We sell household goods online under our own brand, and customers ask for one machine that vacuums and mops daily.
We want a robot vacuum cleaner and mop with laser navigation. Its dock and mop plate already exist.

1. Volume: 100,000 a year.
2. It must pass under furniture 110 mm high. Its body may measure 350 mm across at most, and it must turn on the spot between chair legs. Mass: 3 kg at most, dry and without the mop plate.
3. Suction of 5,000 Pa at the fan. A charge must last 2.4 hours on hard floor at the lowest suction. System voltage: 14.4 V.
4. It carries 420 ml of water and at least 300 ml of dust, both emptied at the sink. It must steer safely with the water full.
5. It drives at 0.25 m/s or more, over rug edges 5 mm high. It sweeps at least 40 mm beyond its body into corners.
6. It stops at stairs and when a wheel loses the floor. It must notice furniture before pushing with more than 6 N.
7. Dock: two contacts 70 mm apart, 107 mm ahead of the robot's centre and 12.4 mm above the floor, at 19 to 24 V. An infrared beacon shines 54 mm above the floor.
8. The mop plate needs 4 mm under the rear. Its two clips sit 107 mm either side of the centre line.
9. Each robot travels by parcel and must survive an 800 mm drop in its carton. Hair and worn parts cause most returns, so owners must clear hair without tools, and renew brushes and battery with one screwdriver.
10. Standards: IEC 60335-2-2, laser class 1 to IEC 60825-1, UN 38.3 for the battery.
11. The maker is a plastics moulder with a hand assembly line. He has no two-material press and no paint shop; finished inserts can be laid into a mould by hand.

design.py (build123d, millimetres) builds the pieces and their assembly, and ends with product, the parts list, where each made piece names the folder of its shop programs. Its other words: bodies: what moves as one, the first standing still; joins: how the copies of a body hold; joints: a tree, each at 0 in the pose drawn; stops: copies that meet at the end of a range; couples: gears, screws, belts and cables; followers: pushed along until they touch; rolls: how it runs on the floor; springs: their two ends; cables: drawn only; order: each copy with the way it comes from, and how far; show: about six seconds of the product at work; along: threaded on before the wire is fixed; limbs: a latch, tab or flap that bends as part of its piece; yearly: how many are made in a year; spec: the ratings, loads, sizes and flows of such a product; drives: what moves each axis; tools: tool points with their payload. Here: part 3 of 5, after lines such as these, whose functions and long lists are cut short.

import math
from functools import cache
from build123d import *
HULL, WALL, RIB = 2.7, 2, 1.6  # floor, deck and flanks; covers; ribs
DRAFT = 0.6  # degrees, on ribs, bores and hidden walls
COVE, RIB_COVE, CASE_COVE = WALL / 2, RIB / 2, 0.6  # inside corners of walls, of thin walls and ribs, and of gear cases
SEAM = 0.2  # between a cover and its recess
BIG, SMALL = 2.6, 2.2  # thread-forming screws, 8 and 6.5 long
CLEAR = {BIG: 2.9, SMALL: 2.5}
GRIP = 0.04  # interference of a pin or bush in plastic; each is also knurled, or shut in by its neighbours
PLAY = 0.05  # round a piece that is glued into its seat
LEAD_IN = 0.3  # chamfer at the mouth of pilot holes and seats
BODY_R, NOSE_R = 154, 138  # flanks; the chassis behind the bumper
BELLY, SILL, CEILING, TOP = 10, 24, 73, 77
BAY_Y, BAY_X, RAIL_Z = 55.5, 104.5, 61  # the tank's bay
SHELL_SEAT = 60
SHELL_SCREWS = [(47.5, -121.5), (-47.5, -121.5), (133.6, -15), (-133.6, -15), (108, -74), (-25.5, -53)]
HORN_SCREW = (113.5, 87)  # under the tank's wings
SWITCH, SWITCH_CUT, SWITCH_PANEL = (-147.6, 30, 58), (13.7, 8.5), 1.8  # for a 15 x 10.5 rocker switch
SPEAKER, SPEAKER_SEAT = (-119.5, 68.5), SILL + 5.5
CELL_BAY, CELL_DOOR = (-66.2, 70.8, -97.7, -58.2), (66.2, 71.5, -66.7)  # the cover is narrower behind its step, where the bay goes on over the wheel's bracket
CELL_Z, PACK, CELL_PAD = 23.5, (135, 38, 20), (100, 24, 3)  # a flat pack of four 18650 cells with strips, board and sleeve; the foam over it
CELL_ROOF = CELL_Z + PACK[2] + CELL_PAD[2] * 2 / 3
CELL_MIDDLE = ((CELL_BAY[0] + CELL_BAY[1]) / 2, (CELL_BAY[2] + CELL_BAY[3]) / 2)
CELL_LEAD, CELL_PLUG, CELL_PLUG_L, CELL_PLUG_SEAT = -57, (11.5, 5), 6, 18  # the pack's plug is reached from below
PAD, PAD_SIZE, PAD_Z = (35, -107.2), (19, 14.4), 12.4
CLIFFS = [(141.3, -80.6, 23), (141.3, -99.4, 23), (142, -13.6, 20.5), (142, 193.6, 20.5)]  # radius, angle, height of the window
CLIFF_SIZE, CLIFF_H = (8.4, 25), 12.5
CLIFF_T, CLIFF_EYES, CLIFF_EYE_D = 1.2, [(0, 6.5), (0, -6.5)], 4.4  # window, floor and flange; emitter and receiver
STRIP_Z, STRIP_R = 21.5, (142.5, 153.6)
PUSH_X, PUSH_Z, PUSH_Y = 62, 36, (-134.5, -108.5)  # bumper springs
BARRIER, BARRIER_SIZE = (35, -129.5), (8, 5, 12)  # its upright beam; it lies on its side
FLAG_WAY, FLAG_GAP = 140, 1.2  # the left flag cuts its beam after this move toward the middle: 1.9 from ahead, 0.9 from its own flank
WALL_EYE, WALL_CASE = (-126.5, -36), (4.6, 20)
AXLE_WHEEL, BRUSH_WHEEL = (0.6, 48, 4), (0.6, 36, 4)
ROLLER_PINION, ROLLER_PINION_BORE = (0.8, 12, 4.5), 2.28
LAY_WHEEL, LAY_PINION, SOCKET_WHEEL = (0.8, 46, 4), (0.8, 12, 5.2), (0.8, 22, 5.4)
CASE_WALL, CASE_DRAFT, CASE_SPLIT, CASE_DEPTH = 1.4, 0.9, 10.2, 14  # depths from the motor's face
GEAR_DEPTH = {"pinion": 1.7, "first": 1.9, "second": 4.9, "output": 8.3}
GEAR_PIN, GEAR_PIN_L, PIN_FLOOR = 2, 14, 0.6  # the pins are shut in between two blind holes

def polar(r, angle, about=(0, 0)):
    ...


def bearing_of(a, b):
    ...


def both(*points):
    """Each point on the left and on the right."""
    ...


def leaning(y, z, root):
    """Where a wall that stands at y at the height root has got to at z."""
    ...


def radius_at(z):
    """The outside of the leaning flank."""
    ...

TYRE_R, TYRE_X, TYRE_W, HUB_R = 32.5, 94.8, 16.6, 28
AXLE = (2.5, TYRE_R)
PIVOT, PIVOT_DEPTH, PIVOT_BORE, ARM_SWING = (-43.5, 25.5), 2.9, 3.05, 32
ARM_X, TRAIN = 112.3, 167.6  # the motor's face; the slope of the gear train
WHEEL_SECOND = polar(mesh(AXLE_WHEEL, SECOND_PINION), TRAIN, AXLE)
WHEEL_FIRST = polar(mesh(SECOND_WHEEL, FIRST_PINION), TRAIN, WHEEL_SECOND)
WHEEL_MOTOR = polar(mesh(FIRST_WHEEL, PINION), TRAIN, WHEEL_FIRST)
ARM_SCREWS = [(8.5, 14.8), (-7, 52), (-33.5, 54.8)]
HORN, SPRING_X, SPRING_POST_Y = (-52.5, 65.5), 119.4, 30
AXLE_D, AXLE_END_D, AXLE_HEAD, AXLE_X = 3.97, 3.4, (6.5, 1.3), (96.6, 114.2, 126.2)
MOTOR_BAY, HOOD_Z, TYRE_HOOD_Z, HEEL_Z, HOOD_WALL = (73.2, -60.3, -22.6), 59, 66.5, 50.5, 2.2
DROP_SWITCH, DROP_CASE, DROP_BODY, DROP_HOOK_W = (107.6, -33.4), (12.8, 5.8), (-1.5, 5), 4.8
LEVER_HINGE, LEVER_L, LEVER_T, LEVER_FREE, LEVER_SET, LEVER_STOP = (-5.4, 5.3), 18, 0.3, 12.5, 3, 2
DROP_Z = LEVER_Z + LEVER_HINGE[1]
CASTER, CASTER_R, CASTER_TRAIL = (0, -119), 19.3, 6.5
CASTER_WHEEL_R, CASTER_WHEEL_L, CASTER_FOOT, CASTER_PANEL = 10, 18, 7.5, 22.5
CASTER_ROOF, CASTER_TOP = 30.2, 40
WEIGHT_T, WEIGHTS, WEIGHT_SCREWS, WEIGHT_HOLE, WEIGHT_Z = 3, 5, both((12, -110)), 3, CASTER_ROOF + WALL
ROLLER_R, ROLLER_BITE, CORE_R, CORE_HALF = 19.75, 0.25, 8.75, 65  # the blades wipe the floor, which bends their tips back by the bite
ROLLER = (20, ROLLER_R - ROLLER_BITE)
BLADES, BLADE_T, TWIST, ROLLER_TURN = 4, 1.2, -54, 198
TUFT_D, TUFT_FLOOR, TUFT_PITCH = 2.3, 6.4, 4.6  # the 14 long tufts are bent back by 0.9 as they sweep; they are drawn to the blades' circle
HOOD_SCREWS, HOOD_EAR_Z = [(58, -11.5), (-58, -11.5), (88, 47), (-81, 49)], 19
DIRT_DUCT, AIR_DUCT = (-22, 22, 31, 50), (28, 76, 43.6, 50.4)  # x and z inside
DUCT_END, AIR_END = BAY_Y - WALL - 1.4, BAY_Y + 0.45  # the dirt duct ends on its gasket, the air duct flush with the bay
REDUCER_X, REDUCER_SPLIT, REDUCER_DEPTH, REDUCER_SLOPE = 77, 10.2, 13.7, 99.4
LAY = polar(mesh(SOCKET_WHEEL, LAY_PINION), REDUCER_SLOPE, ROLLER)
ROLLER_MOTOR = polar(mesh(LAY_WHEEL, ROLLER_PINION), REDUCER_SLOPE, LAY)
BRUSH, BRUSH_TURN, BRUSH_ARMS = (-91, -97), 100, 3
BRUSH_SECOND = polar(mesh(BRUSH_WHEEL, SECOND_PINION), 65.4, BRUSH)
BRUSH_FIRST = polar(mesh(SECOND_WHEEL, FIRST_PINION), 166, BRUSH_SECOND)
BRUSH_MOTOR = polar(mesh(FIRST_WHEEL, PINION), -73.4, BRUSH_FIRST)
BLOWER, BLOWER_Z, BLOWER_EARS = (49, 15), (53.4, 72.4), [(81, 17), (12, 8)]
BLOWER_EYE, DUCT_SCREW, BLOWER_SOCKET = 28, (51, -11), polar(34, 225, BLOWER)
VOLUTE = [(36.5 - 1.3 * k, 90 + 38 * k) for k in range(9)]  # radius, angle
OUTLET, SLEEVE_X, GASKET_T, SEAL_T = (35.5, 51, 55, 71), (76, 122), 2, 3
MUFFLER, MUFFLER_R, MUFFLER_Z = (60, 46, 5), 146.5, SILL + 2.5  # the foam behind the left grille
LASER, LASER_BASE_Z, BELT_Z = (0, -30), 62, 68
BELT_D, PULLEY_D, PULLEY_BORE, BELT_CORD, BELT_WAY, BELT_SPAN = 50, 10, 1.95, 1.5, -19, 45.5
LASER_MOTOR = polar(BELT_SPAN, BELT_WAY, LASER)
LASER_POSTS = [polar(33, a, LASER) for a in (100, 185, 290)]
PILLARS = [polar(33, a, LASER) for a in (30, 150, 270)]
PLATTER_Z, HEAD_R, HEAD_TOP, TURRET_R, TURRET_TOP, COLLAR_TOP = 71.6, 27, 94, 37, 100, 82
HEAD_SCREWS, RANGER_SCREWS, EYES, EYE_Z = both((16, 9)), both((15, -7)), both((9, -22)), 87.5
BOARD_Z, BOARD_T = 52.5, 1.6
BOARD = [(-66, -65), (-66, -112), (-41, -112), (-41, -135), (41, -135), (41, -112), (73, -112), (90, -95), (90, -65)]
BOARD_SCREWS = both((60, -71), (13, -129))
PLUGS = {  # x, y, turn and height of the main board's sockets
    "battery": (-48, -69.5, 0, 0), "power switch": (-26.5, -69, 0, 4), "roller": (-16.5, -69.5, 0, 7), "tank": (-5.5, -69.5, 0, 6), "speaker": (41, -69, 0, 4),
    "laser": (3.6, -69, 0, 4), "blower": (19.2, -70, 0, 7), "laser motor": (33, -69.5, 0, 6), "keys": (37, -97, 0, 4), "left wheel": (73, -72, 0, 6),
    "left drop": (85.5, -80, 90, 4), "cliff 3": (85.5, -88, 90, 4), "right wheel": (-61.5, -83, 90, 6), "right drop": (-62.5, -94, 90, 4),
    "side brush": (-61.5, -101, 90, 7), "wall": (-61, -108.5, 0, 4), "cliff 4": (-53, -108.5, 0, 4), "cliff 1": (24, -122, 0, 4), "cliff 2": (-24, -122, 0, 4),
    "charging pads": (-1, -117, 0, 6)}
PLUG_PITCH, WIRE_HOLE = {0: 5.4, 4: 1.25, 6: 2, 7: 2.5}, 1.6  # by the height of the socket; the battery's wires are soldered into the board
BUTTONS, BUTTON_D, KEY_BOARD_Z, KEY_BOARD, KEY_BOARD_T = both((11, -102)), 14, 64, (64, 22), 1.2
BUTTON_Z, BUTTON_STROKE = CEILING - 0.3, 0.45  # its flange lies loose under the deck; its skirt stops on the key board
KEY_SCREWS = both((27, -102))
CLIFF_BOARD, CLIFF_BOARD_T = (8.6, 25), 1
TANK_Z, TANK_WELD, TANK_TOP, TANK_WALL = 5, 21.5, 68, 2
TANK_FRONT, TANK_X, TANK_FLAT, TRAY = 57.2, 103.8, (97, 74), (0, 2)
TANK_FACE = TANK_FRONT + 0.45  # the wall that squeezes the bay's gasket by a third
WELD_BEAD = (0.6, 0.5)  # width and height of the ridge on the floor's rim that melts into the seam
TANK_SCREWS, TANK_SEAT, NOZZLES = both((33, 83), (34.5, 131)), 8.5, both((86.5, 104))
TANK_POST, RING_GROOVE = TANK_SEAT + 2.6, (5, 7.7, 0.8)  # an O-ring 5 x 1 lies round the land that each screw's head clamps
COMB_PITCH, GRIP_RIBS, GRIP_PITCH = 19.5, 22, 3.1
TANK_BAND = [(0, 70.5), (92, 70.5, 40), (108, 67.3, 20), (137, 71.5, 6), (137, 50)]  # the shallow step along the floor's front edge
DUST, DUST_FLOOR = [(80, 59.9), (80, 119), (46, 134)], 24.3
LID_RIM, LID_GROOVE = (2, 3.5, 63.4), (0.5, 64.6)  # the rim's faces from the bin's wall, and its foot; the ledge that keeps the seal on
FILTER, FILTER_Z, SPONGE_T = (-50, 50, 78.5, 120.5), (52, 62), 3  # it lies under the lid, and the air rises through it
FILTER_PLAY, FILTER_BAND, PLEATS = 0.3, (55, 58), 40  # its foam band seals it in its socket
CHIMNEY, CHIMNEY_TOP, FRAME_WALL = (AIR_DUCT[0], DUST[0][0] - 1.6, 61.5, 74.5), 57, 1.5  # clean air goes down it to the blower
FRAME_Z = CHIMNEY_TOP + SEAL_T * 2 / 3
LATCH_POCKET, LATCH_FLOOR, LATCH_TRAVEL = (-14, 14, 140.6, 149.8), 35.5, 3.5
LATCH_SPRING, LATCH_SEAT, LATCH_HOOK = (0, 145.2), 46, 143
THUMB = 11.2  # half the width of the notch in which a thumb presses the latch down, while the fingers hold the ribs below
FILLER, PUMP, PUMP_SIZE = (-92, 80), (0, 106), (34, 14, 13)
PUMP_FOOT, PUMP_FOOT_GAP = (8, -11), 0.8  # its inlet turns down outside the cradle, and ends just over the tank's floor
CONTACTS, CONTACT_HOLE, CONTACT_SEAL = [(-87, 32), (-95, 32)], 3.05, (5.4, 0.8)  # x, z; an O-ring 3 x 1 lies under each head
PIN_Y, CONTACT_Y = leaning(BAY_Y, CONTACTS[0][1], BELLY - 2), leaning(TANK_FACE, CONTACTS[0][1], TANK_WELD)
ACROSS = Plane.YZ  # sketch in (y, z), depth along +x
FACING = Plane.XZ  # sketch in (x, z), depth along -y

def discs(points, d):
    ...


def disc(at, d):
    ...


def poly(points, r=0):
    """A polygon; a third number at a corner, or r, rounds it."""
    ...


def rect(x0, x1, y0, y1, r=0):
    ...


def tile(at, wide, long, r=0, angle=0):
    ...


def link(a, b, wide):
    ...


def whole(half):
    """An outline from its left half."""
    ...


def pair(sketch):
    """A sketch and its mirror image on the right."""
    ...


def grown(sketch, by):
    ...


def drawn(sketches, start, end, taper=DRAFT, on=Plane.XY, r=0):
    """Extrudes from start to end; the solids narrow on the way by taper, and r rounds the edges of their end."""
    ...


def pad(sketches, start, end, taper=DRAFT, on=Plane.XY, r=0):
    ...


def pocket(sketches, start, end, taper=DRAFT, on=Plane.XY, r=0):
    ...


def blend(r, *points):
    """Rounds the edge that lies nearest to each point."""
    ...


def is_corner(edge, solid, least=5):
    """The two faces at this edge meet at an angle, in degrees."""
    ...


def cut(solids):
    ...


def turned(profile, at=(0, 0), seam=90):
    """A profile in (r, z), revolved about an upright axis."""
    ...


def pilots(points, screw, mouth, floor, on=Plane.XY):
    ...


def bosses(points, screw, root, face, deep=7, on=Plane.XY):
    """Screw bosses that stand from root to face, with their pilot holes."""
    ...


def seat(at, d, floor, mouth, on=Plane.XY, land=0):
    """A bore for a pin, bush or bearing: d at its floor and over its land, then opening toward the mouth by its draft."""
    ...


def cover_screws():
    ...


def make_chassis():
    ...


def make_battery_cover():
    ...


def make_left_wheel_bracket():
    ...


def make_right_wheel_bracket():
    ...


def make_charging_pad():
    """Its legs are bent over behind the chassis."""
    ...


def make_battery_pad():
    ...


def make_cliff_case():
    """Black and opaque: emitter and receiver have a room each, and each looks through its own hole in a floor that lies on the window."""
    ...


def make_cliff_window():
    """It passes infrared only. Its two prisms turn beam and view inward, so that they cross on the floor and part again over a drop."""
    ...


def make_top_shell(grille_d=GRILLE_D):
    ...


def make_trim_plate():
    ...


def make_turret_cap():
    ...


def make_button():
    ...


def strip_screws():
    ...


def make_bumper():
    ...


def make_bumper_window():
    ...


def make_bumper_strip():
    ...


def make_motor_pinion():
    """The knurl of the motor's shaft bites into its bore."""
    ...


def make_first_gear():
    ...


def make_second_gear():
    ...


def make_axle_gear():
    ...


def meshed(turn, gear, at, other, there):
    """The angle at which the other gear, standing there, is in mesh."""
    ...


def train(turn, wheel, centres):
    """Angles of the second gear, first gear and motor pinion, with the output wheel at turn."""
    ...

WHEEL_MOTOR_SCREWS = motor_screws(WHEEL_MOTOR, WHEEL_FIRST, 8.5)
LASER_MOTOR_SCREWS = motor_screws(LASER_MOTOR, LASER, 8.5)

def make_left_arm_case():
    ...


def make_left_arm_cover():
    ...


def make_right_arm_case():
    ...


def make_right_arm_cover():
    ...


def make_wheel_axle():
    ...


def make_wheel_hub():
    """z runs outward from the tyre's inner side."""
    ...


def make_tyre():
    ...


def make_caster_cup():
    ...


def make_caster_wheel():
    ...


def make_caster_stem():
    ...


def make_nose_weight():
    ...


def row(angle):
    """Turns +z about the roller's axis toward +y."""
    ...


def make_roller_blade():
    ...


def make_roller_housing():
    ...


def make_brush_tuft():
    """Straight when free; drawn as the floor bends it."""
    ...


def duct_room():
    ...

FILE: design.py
def make_blower_duct():
    x0, x1, low, high = AIR_DUCT
    with BuildPart() as duct:
        pad(poly([(x0 - RIB, AIR_END), (x0 - RIB, BLOWER[1] - 18.6, 14), (x1 + RIB, BLOWER[1] - 18.6, 14), (x1 + RIB, AIR_END)]), low - RIB, high + RIB)
        pad(link(DUCT_SCREW, (DUCT_SCREW[0], BLOWER[1] - 17), 7), low - RIB, low, 0)
        pocket(disc(DUCT_SCREW, CLEAR[BIG]), low - RIB, low, 0)
        cut(duct_room())
        pocket(disc(BLOWER, BLOWER_EYE), high + 3, (low + high) / 2, 0)
    return duct.part


def make_blower_gasket():
    with BuildPart() as gasket:
        pad(disc((0, 0), BLOWER_EYE + 9) - disc((0, 0), BLOWER_EYE), 0, 2, 0)
    return gasket.part


def bay_gasket_corners():
    right, step, left, low, waist, high = DIRT_DUCT[0] - 5, DIRT_DUCT[1] + 5, AIR_DUCT[1] + 7, DIRT_DUCT[2] - 4.5, AIR_DUCT[2] - 7, DIRT_DUCT[3] + 7
    return [(x, z, 3) for x, z in ((right, low), (step, low), (step, waist), (left, waist), (left, high), (right, high))]


def make_bay_gasket():
    with BuildPart() as gasket:
        pad(poly(bay_gasket_corners()) - [rect(*DIRT_DUCT, 3), rect(*AIR_DUCT, 1)], 0, SEAL_T, 0)
    return gasket.part


def make_duct_gasket():
    x0, x1, low, high = DIRT_DUCT
    with BuildPart() as gasket:
        pad(rect(x0 - 4, x1 + 4, low - 4, high + 4, 4) - rect(*DIRT_DUCT, 3), 0, GASKET_T, 0)
    return gasket.part


def make_exhaust_sleeve():
    y0, y1, low, high = OUTLET
    with BuildPart() as sleeve:
        pad(rect(y0 - 1.2, y1 + 1.2, low - 1.2, high + 1.2, 3), *SLEEVE_X, -0.3, ACROSS)
        pocket(rect(y0 + 0.15, y1 - 0.15, low + 0.15, high - 0.15, 1.8), *SLEEVE_X, -0.3, ACROSS)
    return sleeve.part


def make_exhaust_foam():
    wide, high, thick = MUFFLER
    with BuildPart() as foam:
        pad(tile((0, high / 2), wide, high, 2), 0, thick, 0)
    return foam.part


# ================================================================ laser scanner
def make_laser_base():
    z = LASER_BASE_Z
    with BuildPart() as base:
        pad(disc(LASER, 44) + [link(LASER, p, 7) for p in LASER_POSTS] + link(LASER, LASER_MOTOR, 27), z, z + WALL, 0)
        pad(disc(LASER, 35.6), z, z - 9)
        seat(LASER, 32 + 3 * PLAY, z - 5, z + WALL)
        pocket(disc(LASER, 29.6), z - 5, z - 7.4, 0)
        pocket([discs(LASER_POSTS, CLEAR[SMALL]), disc(LASER_MOTOR, 6.1), discs(LASER_MOTOR_SCREWS, 2.2), disc(LASER, 6)], z + WALL, z - 10, 0)
    return base.part


def groove(pitch_d):
    """The section of a pulley's groove, from its lower to its upper lip."""
    r = pitch_d / 2
    return [(r + 0.9, BELT_Z - 1.2), (r - 0.75, BELT_Z - 0.55), (r - 0.75, BELT_Z + 0.55), (r + 0.9, BELT_Z + 1.2)]


def make_laser_platter():
    race, r = LASER_BASE_Z + WALL, BELT_D / 2
    with BuildPart() as platter:
        add(turned([(8, race - 7), (9.6, race - 7), (9.85, race - 6.6), (10 - 1.5 * PLAY, race), (11.4, race), (11.5, PLATTER_Z - RIB, RIB_COVE), (r - 2.2, PLATTER_Z - RIB, RIB_COVE),
                    (r - 2.1, BELT_Z - 2.1), (r + 0.9, BELT_Z - 2.1), *groove(BELT_D), (r + 0.9, PLATTER_Z - RIB), (HEAD_R, PLATTER_Z - RIB), (HEAD_R, PLATTER_Z),
                    (9.4, PLATTER_Z), (9.3, race + 0.5), (8.1, race - 0.5), (8, race - 4)]))
        pocket([discs(HEAD_SCREWS, CLEAR[SMALL]), discs(RANGER_SCREWS, 2.2)], PLATTER_Z, PLATTER_Z - RIB, 0)
    return platter.part


def eye_windows():
    """Open below, so that the hood slips over the ranger."""
    return [disc((x, EYE_Z), 8.6) + poly([(x - 4.3, EYE_Z), (x - 5.2, PLATTER_Z - 1), (x + 5.2, PLATTER_Z - 1), (x + 4.3, EYE_Z)]) for x, _ in EYES]


def make_laser_hood():
    with BuildPart() as hood:
        add(turned([(HEAD_R - 1.5, PLATTER_Z), (HEAD_R, PLATTER_Z), (HEAD_R - 0.4, HEAD_TOP, 2.5), (0, HEAD_TOP), (0, HEAD_TOP - 1.5), (HEAD_R - 1.9, HEAD_TOP - 1.5, 1)]))
        bosses(HEAD_SCREWS, SMALL, HEAD_TOP - 1, PLATTER_Z, 12)
        pocket(eye_windows(), 20, 30, 0, FACING)
    return hood.part


def make_laser_pulley():
    r = PULLEY_D / 2 + 0.9
    with BuildPart() as pulley:
        add(turned([(PULLEY_BORE / 2, BELT_Z - 2.1), (r, BELT_Z - 2.1), *groove(PULLEY_D), (r, BELT_Z + 2.1), (PULLEY_BORE / 2, BELT_Z + 2.1)]))
    return pulley.part


# ================================================================ boards
def board_plan():
    return poly(BOARD, 1.5)


def make_main_board():
    x, y, _, high = PLUGS["battery"]
    with BuildPart() as board:
        pad(board_plan() - discs(BOARD_SCREWS, CLEAR[SMALL]), 0, BOARD_T, 0)
        pocket(discs([(x + k * PLUG_PITCH[high], y) for k in (-1, 0, 1)], WIRE_HOLE), 0, BOARD_T, 0)
    return board.part


def make_key_board():
    with BuildPart() as board:
        pad(tile((0, 0), *KEY_BOARD) - discs([(x, 0) for x, _ in KEY_SCREWS], CLEAR[SMALL]), 0, KEY_BOARD_T, 0)
    return board.part


def make_cliff_board():
    with BuildPart() as board:
        pad(tile((0, 0), *CLIFF_BOARD), 0, CLIFF_BOARD_T, 0)
    return board.part


# ================================================================ tank
def tank_underside(lift=0):
    with BuildPart() as above:
        pad(rect(-TANK_FLAT[0], TANK_FLAT[0], TANK_FLAT[1], 200), TANK_Z, TANK_WELD + 1, -73.8)
    return Pos(0, 0, lift) * above.part


def tank_tray(inset=0, cove=0):
    r = BODY_R - inset
    rim = turned([(0, TANK_Z - 1), (r - 2.2, TANK_Z - 1), (r - 0.2, TANK_Z + 1.2 + inset, 2), (r, TANK_WELD), (0, TANK_WELD)], TRAY, -90)
    tray = (rim & drawn(rect(-170, 170, TANK_FRONT - 0.9 + inset, 170), TANK_WELD, 0)[0] & tank_underside(inset)).solid()
    if cove:
        tray = tray.fillet(cove, [e for e in tray.edges() if e.center().Z < TANK_WELD - 1.5 and is_corner(e, tray, 45)])
    return tray - drawn(wing_tips(inset), TANK_Z, TANK_WELD, 0)


def wing_tips(inset=0):
    """What the rounding takes off the front corners of the tank's wings."""
    r, y = 6, TANK_FRONT - 0.9 + 6
    x = math.sqrt((BODY_R - r) ** 2 - (y - TRAY[1]) ** 2)
    return pair(poly([(x, y), (x, y - 12), (x + 14, y - 12), polar(14, bearing_of(TRAY, (x, y)), (x, y))]) - disc((x, y), 2 * (r - inset) - 0.1))


def honeycomb():
    rows = [(COMB_PITCH * (i + j % 2 / 2), 86 + j * COMB_PITCH * math.sqrt(3) / 2) for j in range(-1, 5) for i in range(-7, 7)]
    with BuildSketch() as cells:
        with Locations(*rows):
            RegularPolygon((COMB_PITCH - 1) / 2, 6, major_radius=False, rotation=30)
    field = lambda m: (disc(TRAY, 2 * (149 - m)) & rect(-95.5 + m, 95.5 - m, TANK_FLAT[1] + 1 + m, 160)) - rect(-35.5 - m, 35.5 + m, 139 - m, 160)
    return field(0) - (cells.sketch & field(1)) + discs(TANK_SCREWS + NOZZLES, 10.6)


def weld_line(wide):
    """A band along the middle of the floor's rim."""
    outer, inner = [tank_tray((TANK_WALL + s * wide) / 2).faces().sort_by(Axis.Z)[-1] for s in (-1, 1)]
    return (outer - inner).face()


def unwelded_floor():
    """As moulded: a bead stands on its rim, between two grooves that take the melt."""
    wide, high = WELD_BEAD
    with BuildPart() as tray:
        add(make_tank_floor())
        cut(Solid.extrude(weld_line(2 * wide), (0, 0, -high)))
        add(Pos(0, 0, -high) * Solid.extrude(weld_line(wide), (0, 0, 2 * high)))
    return tray.part


def make_tank_floor():
    """Drawn as welded: the bead has melted, and the screws' posts have met."""
    floor = TANK_Z + TANK_WALL
    with BuildPart() as tray:
        add(tank_tray())
        cut(tank_tray(TANK_WALL, COVE))
        pad(honeycomb(), TANK_Z + 0.5, TANK_Z - 0.5, 0)
        grip = [rect(x - 0.6, x + 0.6, 140.5, TRAY[1] + math.sqrt(151 ** 2 - x * x)) for x in (GRIP_PITCH * (k - (GRIP_RIBS - 1) / 2) for k in range(GRIP_RIBS))]
        pad(grip, TANK_Z + 0.5, TANK_Z - 0.5, 0)
        pad(discs(TANK_SCREWS, 11.2), floor - 1, TANK_POST)
        blend(COVE, *[(x, y - 5.6, floor) for x, y in TANK_SCREWS])
        pad(discs(NOZZLES, 11.2), floor - 1, floor + 2, 0)
        pad(tile(PUMP, PUMP_SIZE[0] + 2.8, PUMP_SIZE[1] + 2.8, 2.4) - tile(PUMP, PUMP_SIZE[0] + SEAM, PUMP_SIZE[1] + SEAM, 1), floor - 0.5, floor + 2.8, 0)
        pocket(discs(TANK_SCREWS, 7.8), TANK_Z - 1, TANK_SEAT)
        pocket(discs(NOZZLES, 7.8), TANK_Z - 1, floor + 0.2, 0)
        pocket([discs(TANK_SCREWS, CLEAR[BIG]), discs(NOZZLES, 4.2)], TANK_Z, TANK_WELD, 0)
        pocket(discs(TANK_SCREWS, RING_GROOVE[1]) - discs(TANK_SCREWS, RING_GROOVE[0]), TANK_POST, TANK_POST - RING_GROOVE[2], 0)
        band = drawn(poly(whole(TANK_BAND)), TANK_Z - 1, TANK_WELD - 2, 0)[0]
        cut(band - tank_underside(0.3))
        clip = (disc((107, 92), 22) - disc((107, 92), 19)) & rect(101.5, 112.5, 75, 88)  # seats of the mop plate's clips
        cut([s - tank_underside(0.7) for s in drawn(pair(clip), TANK_Z - 1, 15, 0)])
    return tray.part


def tank_block(inset=0, top=TANK_TOP):
    """The upright part of the tank, which fills the bay."""
    rear = turned([(0, TANK_WELD), (radius_at(TANK_WELD) - 0.1 - inset, TANK_WELD), (radius_at(top) - 0.1 - inset, top), (0, top)], seam=-90)
    return rear & drawn(rect(-TANK_X + inset, TANK_X - inset, TANK_FACE + inset, 170), TANK_WELD, top)[0]


def dust_plan(more=0):
    plan = poly(whole(DUST), 4.5)
    return grown(plan, more) if more else plan


def finger_notch():
    return poly(whole([(THUMB, LATCH_SEAT - LATCH_TRAVEL - 0.3), (THUMB + 0.4, TANK_TOP + 1)]))


def tank_windows():
    return [rect(*DIRT_DUCT, 3), rect(*AIR_DUCT, 1), discs(CONTACTS, CONTACT_HOLE)]


def water_room():
    """It lies round the dust and the latch, under the chimney, and as a film under the dust's floor."""
    x0, x1, y0, y1 = CHIMNEY
    inside, film = tank_block(TANK_WALL, TANK_TOP - TANK_WALL), DUST_FLOOR - TANK_WALL
    with BuildPart() as room:
        add(inside)
        pocket(dust_plan(TANK_WALL) + rect(-DUST[0][0] - TANK_WALL, DUST[0][0] + TANK_WALL, 50, 70), TANK_TOP, TANK_WELD)
        add(inside & drawn(rect(x0, x1 + 8, 49, y1), TANK_WELD - 1, AIR_DUCT[2] - 0.5 - TANK_WALL)[0])
        pocket(rect(LATCH_POCKET[0] - TANK_WALL, LATCH_POCKET[1] + TANK_WALL, LATCH_POCKET[2] - TANK_WALL, 160, COVE + TANK_WALL), TANK_TOP, LATCH_FLOOR - TANK_WALL)
        fillet([e for e in room.edges() if e.center().Z > film and is_corner(e, room.part)], COVE)
        add(tank_block(TANK_WALL, film))
    return room.part


def make_tank_body():
    """Its inside is: dust in the middle, open above; water round it, open below."""
    x0, x1, y0, y1 = CHIMNEY
    with BuildPart() as tank:
        add(tank_block())
        pad((disc(TRAY, 2 * BODY_R) & rect(-170, 170, TANK_FRONT - 0.9, 170)) - wing_tips(), TANK_WELD, TANK_WELD + WALL, 0)
        blend(0.7, *both((TANK_X, 85, TANK_WELD + WALL)))  # it clears the chassis's rails
        dust = drawn(dust_plan(), TANK_TOP, DUST_FLOOR)[0] - drawn(rect(x0 - RIB - 0.3, x1 + 8, 50, y1 + RIB + 0.3, 3.9), DUST_FLOOR - 0.5, CHIMNEY_TOP)[0]
        cut(dust.fillet(COVE, dust.faces().sort_by(Axis.Z)[0].edges()))
        pocket(rect(*CHIMNEY, 2), CHIMNEY_TOP, AIR_DUCT[2] - 0.5, r=COVE)
        cut(water_room())
        rim = (disc(TRAY, 2 * (BODY_R - TANK_WALL - 0.1)) - disc(TRAY, 2 * (BODY_R - TANK_WALL - 1.3))) & rect(-95, 95, 100, 170)
        front_rim = TANK_FRONT - 0.8 + TANK_WALL
        pad([rim, *pair(rect(TANK_X + 1, 125, front_rim, front_rim + 1.2))], TANK_WELD + 0.5, TANK_WELD - 1.5, 0)  # tongues that locate the floor for welding
        pad(discs(TANK_SCREWS, RING_GROOVE[1] + 1.3), DUST_FLOOR - 1, TANK_POST)
        blend(COVE, *[(x, y - RING_GROOVE[1] / 2 - 0.6, DUST_FLOOR - TANK_WALL) for x, y in TANK_SCREWS[:2]])
        pilots(TANK_SCREWS, BIG, TANK_POST, DUST_FLOOR - TANK_WALL)
        pad(tile(PUMP, PUMP_SIZE[0] - 6, 1.8), DUST_FLOOR - 1, TANK_Z + TANK_WALL + PUMP_SIZE[2] + 0.05, 0)  # holds the pump down
        pad(pair(rect(TANK_X - 1.2, BAY_X + 1.9, TANK_FACE + 0.7, 108)), RAIL_Z + 0.1, RAIL_Z + 2.1, 0)  # rails
        pocket(rect(*LATCH_POCKET, COVE + 0.2), TANK_TOP, LATCH_FLOOR)
        pad(disc(LATCH_SPRING, 3.6), LATCH_FLOOR - 1, LATCH_FLOOR + 2.5, 0)
        pocket(finger_notch(), -148, -156, 0, FACING)
        pocket(disc(FILLER, 12), TANK_TOP - 3, TANK_TOP, 0)
        pocket(tank_windows(), -TANK_FACE + 1, -CHIMNEY[2] - 1.5, 0, FACING)
        pocket(discs(CONTACTS, CONTACT_SEAL[0]), -TANK_FACE + 1, -CONTACT_Y - CONTACT_SEAL[1], 0, FACING)
    return tank.part


def make_tank_lid():
    x0, x1, y0, y1 = FILTER
    (outer, inner, foot), (ledge, groove) = LID_RIM, LID_GROOVE
    with BuildPart() as lid:
        pad(dust_plan(1.8) + rect(DUST[0][0] - 4, BAY_X + 1.5, 66, 96, 3), TANK_TOP, TANK_TOP + WALL, 0)  # a finger lifts it by the ear
        pad(dust_plan(-outer) - dust_plan(-inner), TANK_TOP + 0.5, groove)
        pad(dust_plan(-ledge) - dust_plan(0.04 - inner), groove, foot, 0)
        # these ribs locate the filter's frame, and the filter stops on them
        pad([rect(x0 + 1, x1 - 6, y1 - 1.2, y1 + 0.1), rect(x0 + 1, 10, y0 - 0.1, y0 + 1.2), rect(x0 - 0.1, x0 + 1.2, y0 + 4, y1 - 4)], TANK_TOP + 0.5, FILTER_Z[1])
    return lid.part


def make_lid_seal():
    """A band that is stretched into the groove of the lid's rim, with a fin that wipes the wall."""
    with BuildPart() as seal:
        pad(dust_plan(-0.7) - dust_plan(-LID_RIM[0] - 0.15), 0, 3, 0)
        pad(dust_plan(0.35) - dust_plan(-LID_RIM[0] - 0.15), 0, 0.7, 0)
    return seal.part


def filter_plan(more=0, r=0):
    x0, x1, y0, y1 = FILTER
    return rect(x0 - more, x1 + more, y0 - more, y1 + more, r)


def frame_plan(inset=0):
    """The clean room under the lid: over the filter, along its left side, and forward to the chimney."""
    (x0, x1, y0, y1), more, rim = FILTER, FILTER_PLAY + FRAME_WALL, LID_RIM[1] + SEAM
    neck, left, front = CHIMNEY[0] - FRAME_WALL, DUST[0][0] - rim, DUST[0][1] + rim
    plan = poly([(x0 - more, y0 - more), (neck, y0 - more), (neck, front), (left, front, 2), (left, y1 - 12), (x1 + more + 1.5, y1 + more), (x0 - more, y1 + more)])
    return grown(plan, -inset) if inset else plan


def outlet_seat():
    """Outline and hole of the face that the filter's frame lays on the chimney."""
    x0, x1, y0, y1 = CHIMNEY
    rim = LID_RIM[1] + SEAM + FRAME_WALL + 0.2
    return (x0 - 2.9, x1 + 1, y0 - 1, y1 + RIB), (x0 + 0.2, DUST[0][0] - rim, DUST[0][1] + rim, y1 - 0.7)


def make_filter_frame():
    """Welded under the lid, so that the only way from the dust to the chimney is through the filter."""
    (seat_plan, hole), floor, foot = outlet_seat(), FRAME_Z + FRAME_WALL, FILTER_Z[0] - SPONGE_T - 0.5
    with BuildPart() as frame:
        pad(frame_plan(), FRAME_Z, TANK_TOP)
        pad(rect(*seat_plan, 4), FRAME_Z, floor, 0)
        pad(filter_plan(FILTER_PLAY + FRAME_WALL), FRAME_Z, foot)
        pocket(frame_plan(FRAME_WALL), TANK_TOP, floor)
        x1, y0, y1 = FILTER[1:]
        blend(RIB_COVE, (x1 + FILTER_PLAY + FRAME_WALL, y0 + 20, FRAME_Z))
        blend(CASE_COVE, (x1, seat_plan[2] + 3, floor))
        blend(CASE_COVE, (hole[1], y0, floor), (hole[1] - 10, y1 - 6, floor), (x1, hole[2], floor), (hole[0], hole[3], floor))
        pocket(filter_plan(FILTER_PLAY - 0.08), floor, FRAME_Z, 0)
        pocket(filter_plan(FILTER_PLAY), foot, FRAME_Z, 0.52)
        pocket(filter_plan(FILTER_PLAY + 0.6), foot, foot + 1.1, 30)
        pocket(rect(*hole, 1), FRAME_Z, floor + 1, 0)
    return frame.part


def make_outlet_gasket():
    seat_plan, hole = outlet_seat()
    with BuildPart() as gasket:
        pad(rect(*seat_plan, 4) - rect(*hole, 1), 0, SEAL_T, 0)
    return gasket.part


def thumb_room():
    return drawn(rect(LATCH_POCKET[0] + 1.9, LATCH_POCKET[1] - 1.9, LATCH_SEAT + RIB, TANK_TOP - RIB, 1), -BODY_R, -LATCH_POCKET[2] - 1.9, on=FACING, r=RIB_COVE)[0]


def make_tank_latch():
    """A thumb goes into it and presses its floor down; its hook then drops under the top shell's rim."""
    x0, x1, y0, y1 = LATCH_POCKET
    foot, top = LATCH_FLOOR + LATCH_TRAVEL, TANK_TOP
    with BuildPart() as latch:
        pad(rect(x0 + SEAM, x1 - SEAM, y0 + SEAM, y1 - SEAM, COVE + 0.2), top, foot)
        pad(rect(0.4 - THUMB, THUMB - 0.4, y1 - 1, BODY_R - 0.8), LATCH_SEAT, LATCH_SEAT + RIB + 0.5, 0)
        blend(RIB_COVE / 2, (0, y1 - 0.4, LATCH_SEAT))
        cut(thumb_room())
        pad(poly([(LATCH_HOOK - 0.03, top - 0.5), (LATCH_HOOK, top + 2.2), (147.6, top + 5.4), (y1 - 0.47, top + 5.4), (y1 - 0.41, top - 0.5)]), -7, 7, 0, ACROSS)
        pocket(rect(x0 + 1.9, x1 - 1.9, y0 + 1.7, y1 - 1.7, RIB_COVE), foot, LATCH_SEAT, r=RIB_COVE / 2)  # the spring's end lies flat between the roundings
        pocket(rect(-5.4, 5.4, LATCH_HOOK + 1.6, y1 - 2.4), top + 6, top)
    return latch.part


def make_latch_cover():
    """The front edge of its slot bears on the hook, so that the tank has no play against its gasket."""
    x0, x1, y0, y1 = LATCH_POCKET
    plan = rect(x0 - 3, x1 + 3, y0 - 2.5, 160) & disc((0, 0), 2 * radius_at(TANK_TOP) - 0.2)
    with BuildPart() as cover:
        pad(plan - rect(-7.3, 7.3, LATCH_HOOK - 0.08, y1 - 0.1), TANK_TOP, TANK_TOP + 1.8, 0)
        pad(pair(rect(THUMB - 1.4, THUMB + 0.2, y1 + 0.2, y1 + 1.8)), TANK_TOP + 0.5, TANK_TOP - 1.5, 0)  # they locate it in the notch
    return cover.part


def make_fill_plug():
    with BuildPart() as plug:
        add(turned([(0.65, 1.6), (8.5, 1.6, 0.6), (8.5, 0), (6.2, 0), (6.2, -4), (5.6, -5), (4.6, -5), (4.5, 0), (0.65, 0)]))  # its bore lets air in
    return plug.part

def make_water_nozzle():
    with BuildPart() as nozzle:
        add(turned([(0.65, -1.6), (3.2, -1.6, 0.6), (3.2, 0), (2.3, 0), (2.3, 2.5), (1.6, 3), (1.6, 6), (0.8, 6)]))
    return nozzle.part


def make_inlet_flap():
    x0, x1, low, high = DIRT_DUCT
    with BuildPart() as flap:
        pad(rect(x0 - 2.5, x1 + 2.5, low - 2, high + 7, 2), 0, 0.5, 0)
    return flap.part


def make_filter_sponge():
    """A little larger than its socket."""
    with BuildPart() as sponge:
        pad(filter_plan(FILTER_PLAY + 0.4, 1), 0, SPONGE_T, 0)
    return sponge.part


# ================================================================ springs, as fitted: outside, wire, length
ARM_SPRING = (7, 0.6, SPRING_POST_Y - 2 - HORN[0] - 1.8)
BUMPER_SPRING = (5.8, 0.5, PUSH_Y[1] - PUSH_Y[0])
TANK_SPRING = (5, 0.5, LATCH_SEAT - LATCH_FLOOR)


def tube(outside, inside, start, end):
    with BuildPart() as part:
        pad(disc((0, 0), outside) - disc((0, 0), inside), start, end, 0)
    return part.part


def coil(outside, wire, long):
    # the room that the coils take; the arm springs end in hooks
    return tube(outside, outside - 2 * wire, 0, long)


def make_arm_spring():
    return coil(*ARM_SPRING)


def make_bumper_spring():
    return coil(*BUMPER_SPRING)


def make_latch_spring():
    return coil(*TANK_SPRING)


# ================================================================ bought parts
def pan_screw(d, long, head, high, point, tip_d):
    with BuildPart() as screw:
        add(turned([(0, -long), (tip_d / 2, -long), (d / 2, point - long), (d / 2, 0), (head / 2, 0), (head / 2, 0.55 * high), (0.33 * head, high), (0, high)]))
        pocket(tile((0, 0), 0.55 * head, 0.13 * head) + tile((0, 0), 0.13 * head, 0.55 * head), high, 0.45 * high, 0)
    return screw.part


def tapping_screw(d, long):
    return pan_screw(d, long, 1.9 * d, 0.83 * d, 0.8 * d, 0.2 * d)


def dowel(d, long):
    with BuildPart() as pin:
        Cylinder(d / 2, long, align=(Align.CENTER, Align.CENTER, Align.MIN))
        chamfer(pin.edges().filter_by(GeomType.CIRCLE), d / 10)
    return pin.part


def plain_bush(outside, inside, long):
    with BuildPart() as sleeve:
        add(tube(outside, inside, 0, long))
        chamfer(sleeve.edges().filter_by(GeomType.CIRCLE), LEAD_IN)
    return sleeve.part


def can_motor(d, long, boss, screws, thread, shaft, tabs=2.5, encoder=False):
    """Its front lies on z = 0 and its shaft points to +z; the screws lie along x."""
    with BuildPart() as motor:
        add(turned([(0, boss[1]), (boss[0] / 2, boss[1]), (boss[0] / 2, 0), (d / 2, 0, 0.8), (d / 2, 2.5 - long), (d / 2 - 0.5, 2.5 - long),
                    (d / 2 - 0.5, -long), (3, -long), (3, -long - 1.2), (0, -long - 1.2)]))
        pad([tile((x, 0), 0.4, 2.2) for x in (-0.33 * d, 0.33 * d)], -long, -long - tabs, 0)
        if encoder:  # a board with two Hall sensors and a socket
            pad(disc((0, 0), d - 1), -long - 1.2, -long - 2.4, 0)
            pad([tile((-8.6, 0), 3.6, 9), tile((8.4, -3), 1.6, 3), tile((8.4, 3), 1.6, 3)], -long - 2.4, -long - 6, 0)
        pocket(discs([(-screws, 0), (screws, 0)], thread), 0, -3, 0)
        pocket(disc((0, 0), shaft + 0.04), boss[1], -long - 3 if encoder else -boss[1] - 1, 0)
    return motor.part


def motor_shaft(d, out, long, magnet=0):
    with BuildPart() as shaft:
        pad(disc((0, 0), d), out, -long, 0)
        if magnet:
            pad(disc((0, 0), magnet), -long, -long - 2.6, 0)
    return shaft.part


def make_blower_case():
    (low, high), (y0, y1, z0, z1) = BLOWER_Z, OUTLET
    def scroll(inset):
        with BuildSketch() as plan:
            with BuildLine():
                points = [polar(r - inset, a, BLOWER) for r, a in VOLUTE]
                for k in range(0, len(points) - 1, 2):
                    ThreePointArc(*points[k:k + 3])
                Polyline(points[-1], (points[0][0] + 8, y1 - inset - 0.4), points[0])
            make_face()
        return plan.sketch
    with BuildPart() as case:
        pad(scroll(0), low, z1, 0)
        pad(rect(y0, y1, z0, z1 - 0.1, 1.8), BLOWER[0], SLEEVE_X[0] + 6, 0, ACROSS)
        pad([link(ear, BLOWER, 7) for ear in BLOWER_EARS], low, low + WALL, 0)
        pad(disc(BLOWER, 38) + tile((BLOWER[0] - 16, BLOWER[1] - 8), 14, 12, 1), z1, high, 0)  # stator plate and driver board
        pad(tile(BLOWER_SOCKET, 6, 9, 0, 45), low, low + 5, 0)
        pocket(scroll(1.4), low + 1.4, z1 - 1.4, 0)
        pocket(rect(y0 + 1.2, y1 - 1.2, z0 + 1.2, z1 - 1.5, 0.8), BLOWER[0] + 1, SLEEVE_X[0] + 7, 0, ACROSS)
        pocket([disc(BLOWER, BLOWER_EYE), discs(BLOWER_EARS, CLEAR[BIG])], low, low + WALL, 0)
        pocket(disc(BLOWER, 3.04), z1 - 2, high, 0)
    return case.part


def make_blower_impeller():
    low, high = BLOWER_Z
    with BuildPart() as impeller:
        add(turned([(0, low + 9), (7, low + 9, 2), (9, high - 4.6), (23.5, high - 4.6), (23.5, high - 3.4), (1.5, high - 3.4), (1.5, high), (0, high)]))
        pad([Rot(0, 0, 40 * k) * link((13, 0), polar(22.5, 38), 1) for k in range(9)], high - 4.5, low + 3, 0)
        pad(disc((0, 0), 47) - disc((0, 0), BLOWER_EYE), low + 2, low + 3, 0)
    return impeller.part


def make_range_module():
    with BuildPart() as module:
        pad(rect(-18, 18, -10, -4, 1), PLATTER_Z, PLATTER_Z + 4, 0)
        pad(rect(-12, 12, -9, -5), PLATTER_Z + 4, EYE_Z, 0)
        pad(rect(-15, 15, -15, -3, 1.5), EYE_Z - 4.4, EYE_Z + 4.4, 0)
        pad([disc((x, EYE_Z), 7.6) for x, _ in EYES], 15, -EYES[0][1] + 1.5, 0, FACING)
        pocket([disc((x, EYE_Z), 5.4) for x, _ in EYES], -EYES[0][1], 25, 0, FACING)
        pocket(discs(RANGER_SCREWS, 2), PLATTER_Z, PLATTER_Z + 3, 0)
    return module.part


def make_battery():
    long, wide, high = PACK
    with BuildPart() as pack:
        pad(tile((0, high / 2), wide, high, 8.5), -long / 2, long / 2, 0, ACROSS)
        fillet(pack.faces().filter_by(Axis.X).edges(), 3)
        pocket([disc((0, z), 5) for z in (-1.6, high + 1.6)], -long / 2, long / 2, 0, ACROSS)
    return pack.part


def make_battery_socket():
    wide, high = CELL_PLUG
    with BuildPart() as socket:
        pad(rect(-wide / 2, wide / 2, 0, 8), 0, high, 0)
        pocket(tile((0, high / 2), wide - 1.4, high - 1.4), 0, -5, 0, FACING)
    return socket.part


def make_battery_plug():
    wide, high = CELL_PLUG
    with BuildPart() as plug:
        pad(tile((0, high / 2), wide - 1.4 + GRIP, high - 1.4 + GRIP), 0, -4.8, 0, FACING)
        pad(tile((0, high / 2), wide - 0.4, high - 0.4, 0.5), 0, CELL_PLUG_L, 0, FACING)
    return plug.part


DROP_PINS = (-5.08, 0, 5.08)


def make_drop_switch():
    long, thick = DROP_CASE
    with BuildPart() as case:
        pad(rect(-long / 2, long / 2, *DROP_BODY, 0.5) - discs(both((3.25, 0)), 2), 0, thick, 0)
        pocket(rect(-2.75, -0.25, 2.2, 5), thick / 2 - 0.85, thick / 2 + 0.85, 0)
        pocket(disc(LEVER_HINGE, 1.3), thick / 2 - 1.7, thick / 2 + 1.7, 0)
    return case.part


def make_drop_lever():
    mid = DROP_CASE[1] / 2
    with BuildPart() as lever:
        pad(Pos(*LEVER_HINGE) * Rot(0, 0, LEVER_FREE) * (rect(0, LEVER_L, -LEVER_T / 2, LEVER_T / 2) + disc((0, 0), 1.2)), mid - 1.6, mid + 1.6, 0)
        pad(disc((-1.5, mid), 1.6), -4, -6.06, 0, FACING)
    return lever.part


def make_drop_terminal():
    mid = DROP_CASE[1] / 2
    with BuildPart() as pins:
        pad([rect(x - 0.25, x + 0.25, -5, -1.5) for x in DROP_PINS], mid - 0.6, mid + 0.6, 0)
    return pins.part


def make_tact_switch():
    with BuildPart() as body:
        pad(tile((0, 0), 6, 6), 0, 3.5, 0)
        pad([tile((0, y), 9, 0.7) for y in (-2.25, 2.25)], 0, 0.3, 0)
        pocket(disc((0, 0), 3.7), 3.5, 2.2, 0)
    return body.part


def make_tact_plunger():
    with BuildPart() as plunger:
        pad(disc((0, 0), 3.5), 2.7, 5, 0)
    return plunger.part


def make_light_barrier():
    """Its beam is the z axis, and its slot opens toward -x."""
    long, wide, high = BARRIER_SIZE
    with BuildPart() as barrier:
        pad(rect(-2, long - 2, -wide / 2, wide / 2), 0, high, 0)
        pocket(rect(-2, 3.8, -wide / 2, wide / 2), high / 2 - 2, high / 2 + 2, 0)
    return barrier.part


def make_wall_sensor():
    with BuildPart() as sensor:
        pad(tile((0, 0), *WALL_CASE, 0.5), 0, 7.2, 0)
        pocket(discs([(-5, 3.8), (5, 3.8)], 5), -2.3, -1.8, 0, ACROSS)
    return sensor.part


ROCKER_PIVOT, ROCKER_TILT, ROCKER_TABS, ROCKER_DEPTH = 0.75, 11, (0, 5), 16.5


def make_power_switch():
    with BuildPart() as housing:
        pad(tile((0, 0), 15, 10.5, 1), 0, 1.5, 0)
        pad(tile((0, 0), 13.2, 8.2), 0, -10.5, 0)
        pad(pair(poly([(6.55, -1), (7.3, -2.6), (6.55, -6.8)])), -1.9, 1.9, 0, FACING)  # snap wedges
        pad([tile((x, 0), 0.8, 2.8) for x in ROCKER_TABS], -10.5, -ROCKER_DEPTH, 0)
        pocket(tile((0, 0), 11.2, 6.8), -4, 1.5, 0)
        pocket(disc((0, ROCKER_PIVOT), 1.3), -3.85, 3.85, 0, FACING)
    return housing.part


def make_power_rocker():
    """Switched on."""
    side = disc((0, 0), 10.9) & poly(whole([(0, 1.05), (5.45, 2.1), (5.45, -2)]))
    with BuildPart() as rocker:
        pad(Pos(0, ROCKER_PIVOT) * Rot(0, 0, -ROCKER_TILT) * side, -3.25, 3.25, 0, FACING)
        pad(disc((0, ROCKER_PIVOT), 1.2), -3.8, 3.8, 0, FACING)
    return rocker.part


def make_speaker():
    """The front of its gasket lies on z = 0."""
    with BuildPart() as basket:
        add(turned([(0, -2), (7.3, -2), (7.6, -0.5), (10, -0.5), (10, -1), (8.1, -1), (7.7, -2.5), (5, -2.5), (5, -4, 0.5), (0, -4)]))
        pocket(discs([polar(6.15, a) for a in range(0, 360, 60)], 1.6), -1, -3, 0)
    return basket.part


def make_speaker_cone():
    line = [(8.38, -0.5), (7.6, -0.5), (6.9, -0.36), (6.2, -0.5), (3.6, -1.4), (1.8, -0.72), (0, -0.5)]
    with BuildPart() as cone:
        add(turned(line + [(r, z + 0.25) for r, z in line[::-1]]))
    return cone.part


def make_speaker_terminal():
    with BuildPart() as tag:
        pad(tile((0, -6.15), 3.8, 1.7), -2.5, -3.1, 0)
        pad(discs(both((1, -6.15)), 1.36), -3.1, -3.3, 0)
    return tag.part


def make_spring_contact():
    """The tank has pushed its plunger in by half of its 2 mm stroke."""
    r, out = (CONTACT_HOLE + GRIP) / 2, CONTACT_Y - PIN_Y - 0.5
    with BuildPart() as pin:
        add(turned([(0, -7), (0.6, -7), (0.6, -4.5), (r, -4.5), (r, 0), (2.1, 0), (2.1, 0.3), (0.9, 0.3), (0.9, out, 0.4), (0, out)]))
    return pin.part


def make_contact_rivet():
    with BuildPart() as rivet:
        add(turned([(0, 0.5), (3.25, 0.5, 0.3), (3.25, 0), (1.5, 0), (1.5, -5), (0, -5)]))
    return rivet.part


def make_pump():
    long, wide, high = PUMP_SIZE
    with BuildPart() as pump:
        pad(tile((0, 0), long, wide, 1), 0, 4, 0)
        pad(rect(0, long / 2, -wide / 2, wide / 2, 1), 4, high, 0)
        pad(disc((0, 6.8), 12), -long / 2, 0, 0, ACROSS)
        pad(rect(6, 12, wide / 2, wide / 2 + 5), 7, 11, 0)
        pad(disc((wide / 2 + 3, 9), 3), 1, 17, 0, ACROSS)  # an outlet to each side
        pocket(disc((wide / 2 + 3, 9), 1.6), 1, 17, 0, ACROSS)
        pad(disc((PUMP_FOOT[0], 5), 3), wide / 2, -PUMP_FOOT[1], 0, FACING)  # inlet
        pad(disc(PUMP_FOOT, 3.6), PUMP_FOOT_GAP, 7, 0)
        pocket(disc((PUMP_FOOT[0], 5), 1.6), wide / 2, -PUMP_FOOT[1], 0, FACING)
        pocket(disc(PUMP_FOOT, 2), PUMP_FOOT_GAP, 6, 0)
    return pump.part


def make_filter():
    """Its face is 36 cm2, and its pleats hold 260 cm2 of paper."""
    (x0, x1, y0, y1), (low, high) = FILTER, FILTER_Z
    zigzag = lambda shift: [(x0 + 1.5 + (x1 - x0 - 3) * k / (2 * PLEATS), (low + 0.1 if k % 2 else high - 1.4) + shift) for k in range(2 * PLEATS + 1)]
    with BuildPart() as cartridge:
        pad(filter_plan() - filter_plan(-2), low, high, 0)
        pocket(filter_plan(1) - filter_plan(-1.2), *FILTER_BAND, 0)
        pad(poly(zigzag(0) + zigzag(1.3)[::-1]), -y0 - 1.5, -y1 + 1.5, 0, FACING)
    return cartridge.part


def make_filter_band():
    with BuildPart() as band:
        pad(filter_plan(FILTER_PLAY + 0.6) - filter_plan(-1.2), *FILTER_BAND, 0)
    return band.part


def make_belt():
    slope = math.degrees(math.asin((BELT_D - PULLEY_D) / 2 / BELT_SPAN))
    big, small = polar(BELT_D / 2, 90 - slope), polar(PULLEY_D / 2, 90 - slope, (BELT_SPAN, 0))
    with BuildPart() as belt:
        with BuildLine() as middle:
            Line(big, small)
            ThreePointArc(small, (BELT_SPAN + PULLEY_D / 2, 0), (small[0], -small[1]))
            Line((small[0], -small[1]), (big[0], -big[1]))
            ThreePointArc((big[0], -big[1]), (-BELT_D / 2, 0), big)
        with BuildSketch(Plane(origin=(*big, 0), z_dir=(*polar(1, -slope), 0))):
            Circle(BELT_CORD / 2)
        sweep(path=middle.wire())
    return belt.part


# ================================================================ places
SIDES = (1, -1)  # left, right
WALL_TILT = Rot(90 - DRAFT, 0, 0)  # a sheet in (x, z) on a wall that leans back by its draft
WHEEL_TURNS = train(0, AXLE_WHEEL, (AXLE, WHEEL_SECOND, WHEEL_FIRST, WHEEL_MOTOR))
BRUSH_TURNS = train(BRUSH_TURN, BRUSH_WHEEL, (BRUSH, BRUSH_SECOND, BRUSH_FIRST, BRUSH_MOTOR))
LAY_TURN = meshed(-ROLLER_TURN, SOCKET_WHEEL, ROLLER, LAY_PINION, LAY)
ROLLER_PINION_TURN = meshed(LAY_TURN, LAY_WHEEL, LAY, ROLLER_PINION, ROLLER_MOTOR)
LAY_X = REDUCER_X + 2 + LAY_PINION[2] + LAY_WHEEL[2]
KEY_Z = KEY_BOARD_Z + KEY_BOARD_T


def along_x(x, at, way, turn=0):
    """Puts a piece's z along way (1 or -1) of x, through a point (y, z)."""
    return Plane((x, *at), x_dir=(0, way, 0), z_dir=(way, 0, 0)).location * Rot(0, 0, turn if way > 0 else 180 - turn)


def in_arm(side, at, depth, turn=0, way=1):
    return along_x(side * (ARM_X + depth), at, side * way, turn)


def upright(at, z, turn=0):
    return Pos(*at[:2], z) * Rot(0, 0, turn)


def hanging(at, z, turn=0):
    return Pos(*at[:2], z) * Rot(0, 0, turn) * Rot(180, 0, 0)


def rearward(x, y, z):
    return Pos(x, y, z) * Rot(-90, 0, 0)


if __name__ == "__main__":
    here = Location()
    big_screw, small_screw = tapping_screw(BIG, 8), tapping_screw(SMALL, 6.5)
    m25_screw, m2_screw = pan_screw(2.5, 4, 5, 2.1, 0.3, 1.9), pan_screw(2, 4, 4, 1.6, 0.24, 1.5)
    gear_pin, pivot_pin = dowel(GEAR_PIN, GEAR_PIN_L), dowel(3, 18)
    motor_pinion, first_gear, second_gear, axle_gear = make_motor_pinion(), make_first_gear(), make_second_gear(), make_axle_gear()
    wheel_motor, wheel_shaft = can_motor(24.4, 30.8, (6.4, 1.5), 8.5, 2.5, 2, encoder=True), motor_shaft(2, 8, 34, 13)
    flat_motor, flat_shaft = can_motor(24.4, 12.3, (6, 1.2), 8.5, 2, 2), motor_shaft(2, 8, 2.1)
    axle, hub, tyre, axle_bush, arm_spring = make_wheel_axle(), make_wheel_hub(), make_tyre(), plain_bush(8, 4, 8), make_arm_spring()
    pad_contact, cliff_case, cliff_board, bumper_spring = make_charging_pad(), make_cliff_case(), make_cliff_board(), make_bumper_spring()
    blade, tuft, brush_tuft = make_roller_blade(), turned([(0, 0), (TUFT_D / 2 + GRIP / 2, 0), (TUFT_D / 2 + GRIP / 2, ROLLER_R - TUFT_FLOOR), (0, ROLLER_R - TUFT_FLOOR)]), make_brush_tuft()
    drop_switch, drop_lever, drop_pins, barrier = make_drop_switch(), make_drop_lever(), make_drop_terminal(), make_light_barrier()
    over_arms = [along_x(x - DROP_CASE[1] / 2, (y, DROP_Z), 1, 180) for x, y in both(DROP_SWITCH)]
    pressed = Pos(*LEVER_HINGE) * Rot(0, 0, LEVER_SET - LEVER_FREE) * Pos(*LEVER_HINGE).inverse()
    button, tact_switch, tact_plunger = make_button(), make_tact_switch(), make_tact_plunger()
    nozzle, spring_contact, contact_rivet = make_water_nozzle(), make_spring_contact(), make_contact_rivet()
    nose_weight, long_screw = make_nose_weight(), tapping_screw(BIG, 20)
    post_ring, contact_ring, cliff_window = turned(disc((3, 0), 1)), turned(disc((2, 0), 1)), make_cliff_window()
    on_roller = Pos(0, *ROLLER) * row(ROLLER_TURN)
    cliffs = [(polar(r, a), z, a) for r, a, z in CLIFFS]

    assembly = Compound(children=[
        here * make_chassis(),  # Chassis-1
        here * make_battery_cover(),  # Battery cover-1
        upright(CELL_MIDDLE, CELL_Z) * make_battery(),  # Battery-1
        upright(CELL_MIDDLE, CELL_ROOF - CELL_PAD[2]) * make_battery_pad(),  # Battery pad-1
        upright((CELL_LEAD, CELL_BAY[3]), CELL_PLUG_SEAT + PLAY) * make_battery_socket(),  # Battery socket-1
        upright((CELL_LEAD, CELL_BAY[3]), CELL_PLUG_SEAT + PLAY) * make_battery_plug(),  # Battery plug-1
        *[hanging(s, s[2]) * big_screw for s in cover_screws()],  # Cover screw
        *[upright(p, PAD_Z) * pad_contact for p in both(PAD)],  # Charging pad
        *[upright(p, z, a) * cliff_case for p, z, a in cliffs],  # Cliff case
        *[upright(p, z, a) * cliff_window for p, z, a in cliffs],  # Cliff window
        *[upright(p, z + CLIFF_H + CLIFF_T, a) * cliff_board for p, z, a in cliffs],  # Cliff board
        upright((0, 0), BOARD_Z) * make_main_board(),  # Main board-1
        *[upright(p, BOARD_Z + BOARD_T) * small_screw for p in BOARD_SCREWS],  # Board screw
        *[upright(p, BOARD_Z + BOARD_T, way) * barrier for p, way in zip(both(BARRIER), (FLAG_WAY, 180 - FLAG_WAY))],  # Light barrier
        upright(WALL_EYE, HOOD_Z + HOOD_WALL) * make_wall_sensor(),  # Wall sensor-1
        upright(SPEAKER, SPEAKER_SEAT + 1) * make_speaker(),  # Speaker-1
        upright(SPEAKER, SPEAKER_SEAT + 1) * make_speaker_cone(),  # Speaker cone-1
        upright(SPEAKER, SPEAKER_SEAT + 1) * tube(20, 16.8, -0.5, 0),  # Speaker gasket-1
        upright(SPEAKER, SPEAKER_SEAT + 1) * make_speaker_terminal(),  # Speaker terminal-1
        *[rearward(x, PIN_Y, z) * spring_contact for x, z in CONTACTS],  # Spring contact
        Pos(0, leaning(BAY_Y, 0, BELLY - 2), 0) * WALL_TILT * Pos(0, 0, -SEAL_T) * make_bay_gasket(),  # Bay gasket-1
        Pos(0, leaning(BAY_Y - WALL, 0, BELLY - 2), 0) * WALL_TILT * make_duct_gasket(),  # Duct gasket-1
        # top
        here * make_top_shell(),  # Top shell-1
        here * make_trim_plate(),  # Trim plate-1
        here * make_turret_cap(),  # Turret cap-1
        *[hanging(p, SHELL_SEAT) * big_screw for p in SHELL_SCREWS + both(HORN_SCREW)],  # Shell screw
        *[hanging(p, CEILING) * big_screw for p in PILLARS],  # Turret screw
        along_x(SWITCH[0], SWITCH[1:], -1) * make_power_switch(),  # Power switch-1
        along_x(SWITCH[0], SWITCH[1:], -1) * make_power_rocker(),  # Power rocker-1
        upright((0, BUTTONS[0][1]), KEY_BOARD_Z) * make_key_board(),  # Key board-1
        *[hanging(p, KEY_BOARD_Z) * small_screw for p in KEY_SCREWS],  # Key board screw
        *[upright(p, KEY_Z) * tact_switch for p in BUTTONS],  # Tact switch
        *[upright(p, KEY_Z) * tact_plunger for p in BUTTONS],  # Tact plunger
        *[upright(p, BUTTON_Z) * button for p in BUTTONS],  # Button
        # bumper
        here * make_bumper(),  # Bumper-1
        here * make_bumper_window(),  # Bumper window-1
        here * make_bumper_strip(),  # Bumper strip-1
        *[hanging(p, STRIP_Z + 1.9) * small_screw for p in strip_screws()],  # Strip screw
        *[rearward(s * PUSH_X, PUSH_Y[0], PUSH_Z) * bumper_spring for s in SIDES],  # Bumper spring
        # drive wheels
        here * make_left_wheel_bracket(),  # Left wheel bracket-1
        here * make_right_wheel_bracket(),  # Right wheel bracket-1
        here * make_left_arm_case(),  # Left arm case-1
        here * make_right_arm_case(),  # Right arm case-1
        here * make_left_arm_cover(),  # Left arm cover-1
        here * make_right_arm_cover(),  # Right arm cover-1
        *[in_arm(s, p, CASE_SPLIT + 1.7) * small_screw for s in SIDES for p in ARM_SCREWS],  # Arm screw
        *[in_arm(s, PIVOT, -PIVOT_DEPTH) * pivot_pin for s in SIDES],  # Pivot pin
        *[in_arm(s, WHEEL_MOTOR, 0, TRAIN + 90) * wheel_motor for s in SIDES],  # Wheel motor
        *[in_arm(s, WHEEL_MOTOR, 0) * wheel_shaft for s in SIDES],  # Wheel motor shaft
        *[in_arm(s, p, CASE_WALL) * m25_screw for s in SIDES for p in WHEEL_MOTOR_SCREWS],  # Wheel motor screw
        *[in_arm(s, WHEEL_MOTOR, GEAR_DEPTH["pinion"], WHEEL_TURNS[2]) * motor_pinion for s in SIDES],  # Motor pinion
        *[in_arm(s, WHEEL_FIRST, GEAR_DEPTH["first"], WHEEL_TURNS[1]) * first_gear for s in SIDES],  # First gear
        *[in_arm(s, WHEEL_SECOND, GEAR_DEPTH["second"], WHEEL_TURNS[0]) * second_gear for s in SIDES],  # Second gear
        *[in_arm(s, p, PIN_FLOOR) * gear_pin for s in SIDES for p in (WHEEL_FIRST, WHEEL_SECOND)],  # Gear pin
        *[in_arm(s, AXLE, GEAR_DEPTH["output"]) * axle_gear for s in SIDES],  # Axle gear
        *[in_arm(s, AXLE, CASE_WALL - 8) * axle_bush for s in SIDES],  # Axle bush
        *[along_x(s * AXLE_X[0], AXLE, s) * axle for s in SIDES],  # Wheel axle
        *[along_x(s * TYRE_X, AXLE, s) * hub for s in SIDES],  # Wheel hub
        *[along_x(s * TYRE_X, AXLE, s, 10) * tyre for s in SIDES],  # Tyre
        *[rearward(s * SPRING_X, HORN[0] + 1.8, HORN[1]) * arm_spring for s in SIDES],  # Arm spring
        *[place * drop_switch for place in over_arms],  # Drop switch
        *[place * pressed * drop_lever for place in over_arms],  # Drop lever
        *[place * drop_pins for place in over_arms],  # Drop terminal
        # caster
        upright(CASTER, 0) * make_caster_cup(),  # Caster cup-1
        upright(CASTER, CASTER_TOP + 0.1) * make_caster_stem(),  # Caster stem-1
        along_x(0, (CASTER[1] + CASTER_TRAIL, CASTER_WHEEL_R), 1) * make_caster_wheel(),  # Caster wheel-1
        along_x(-12, (CASTER[1] + CASTER_TRAIL, CASTER_WHEEL_R), 1) * dowel(2, 24),  # Caster axle-1
        *[upright((0, 0), WEIGHT_Z + k * WEIGHT_T) * nose_weight for k in range(WEIGHTS)],  # Nose weight
        *[upright(p, WEIGHT_Z + WEIGHTS * WEIGHT_T) * long_screw for p in WEIGHT_SCREWS],  # Weight screw
        # main roller
        here * make_roller_housing(),  # Roller housing-1
        *[upright(p, HOOD_EAR_Z + WALL) * big_screw for p in HOOD_SCREWS],  # Housing screw
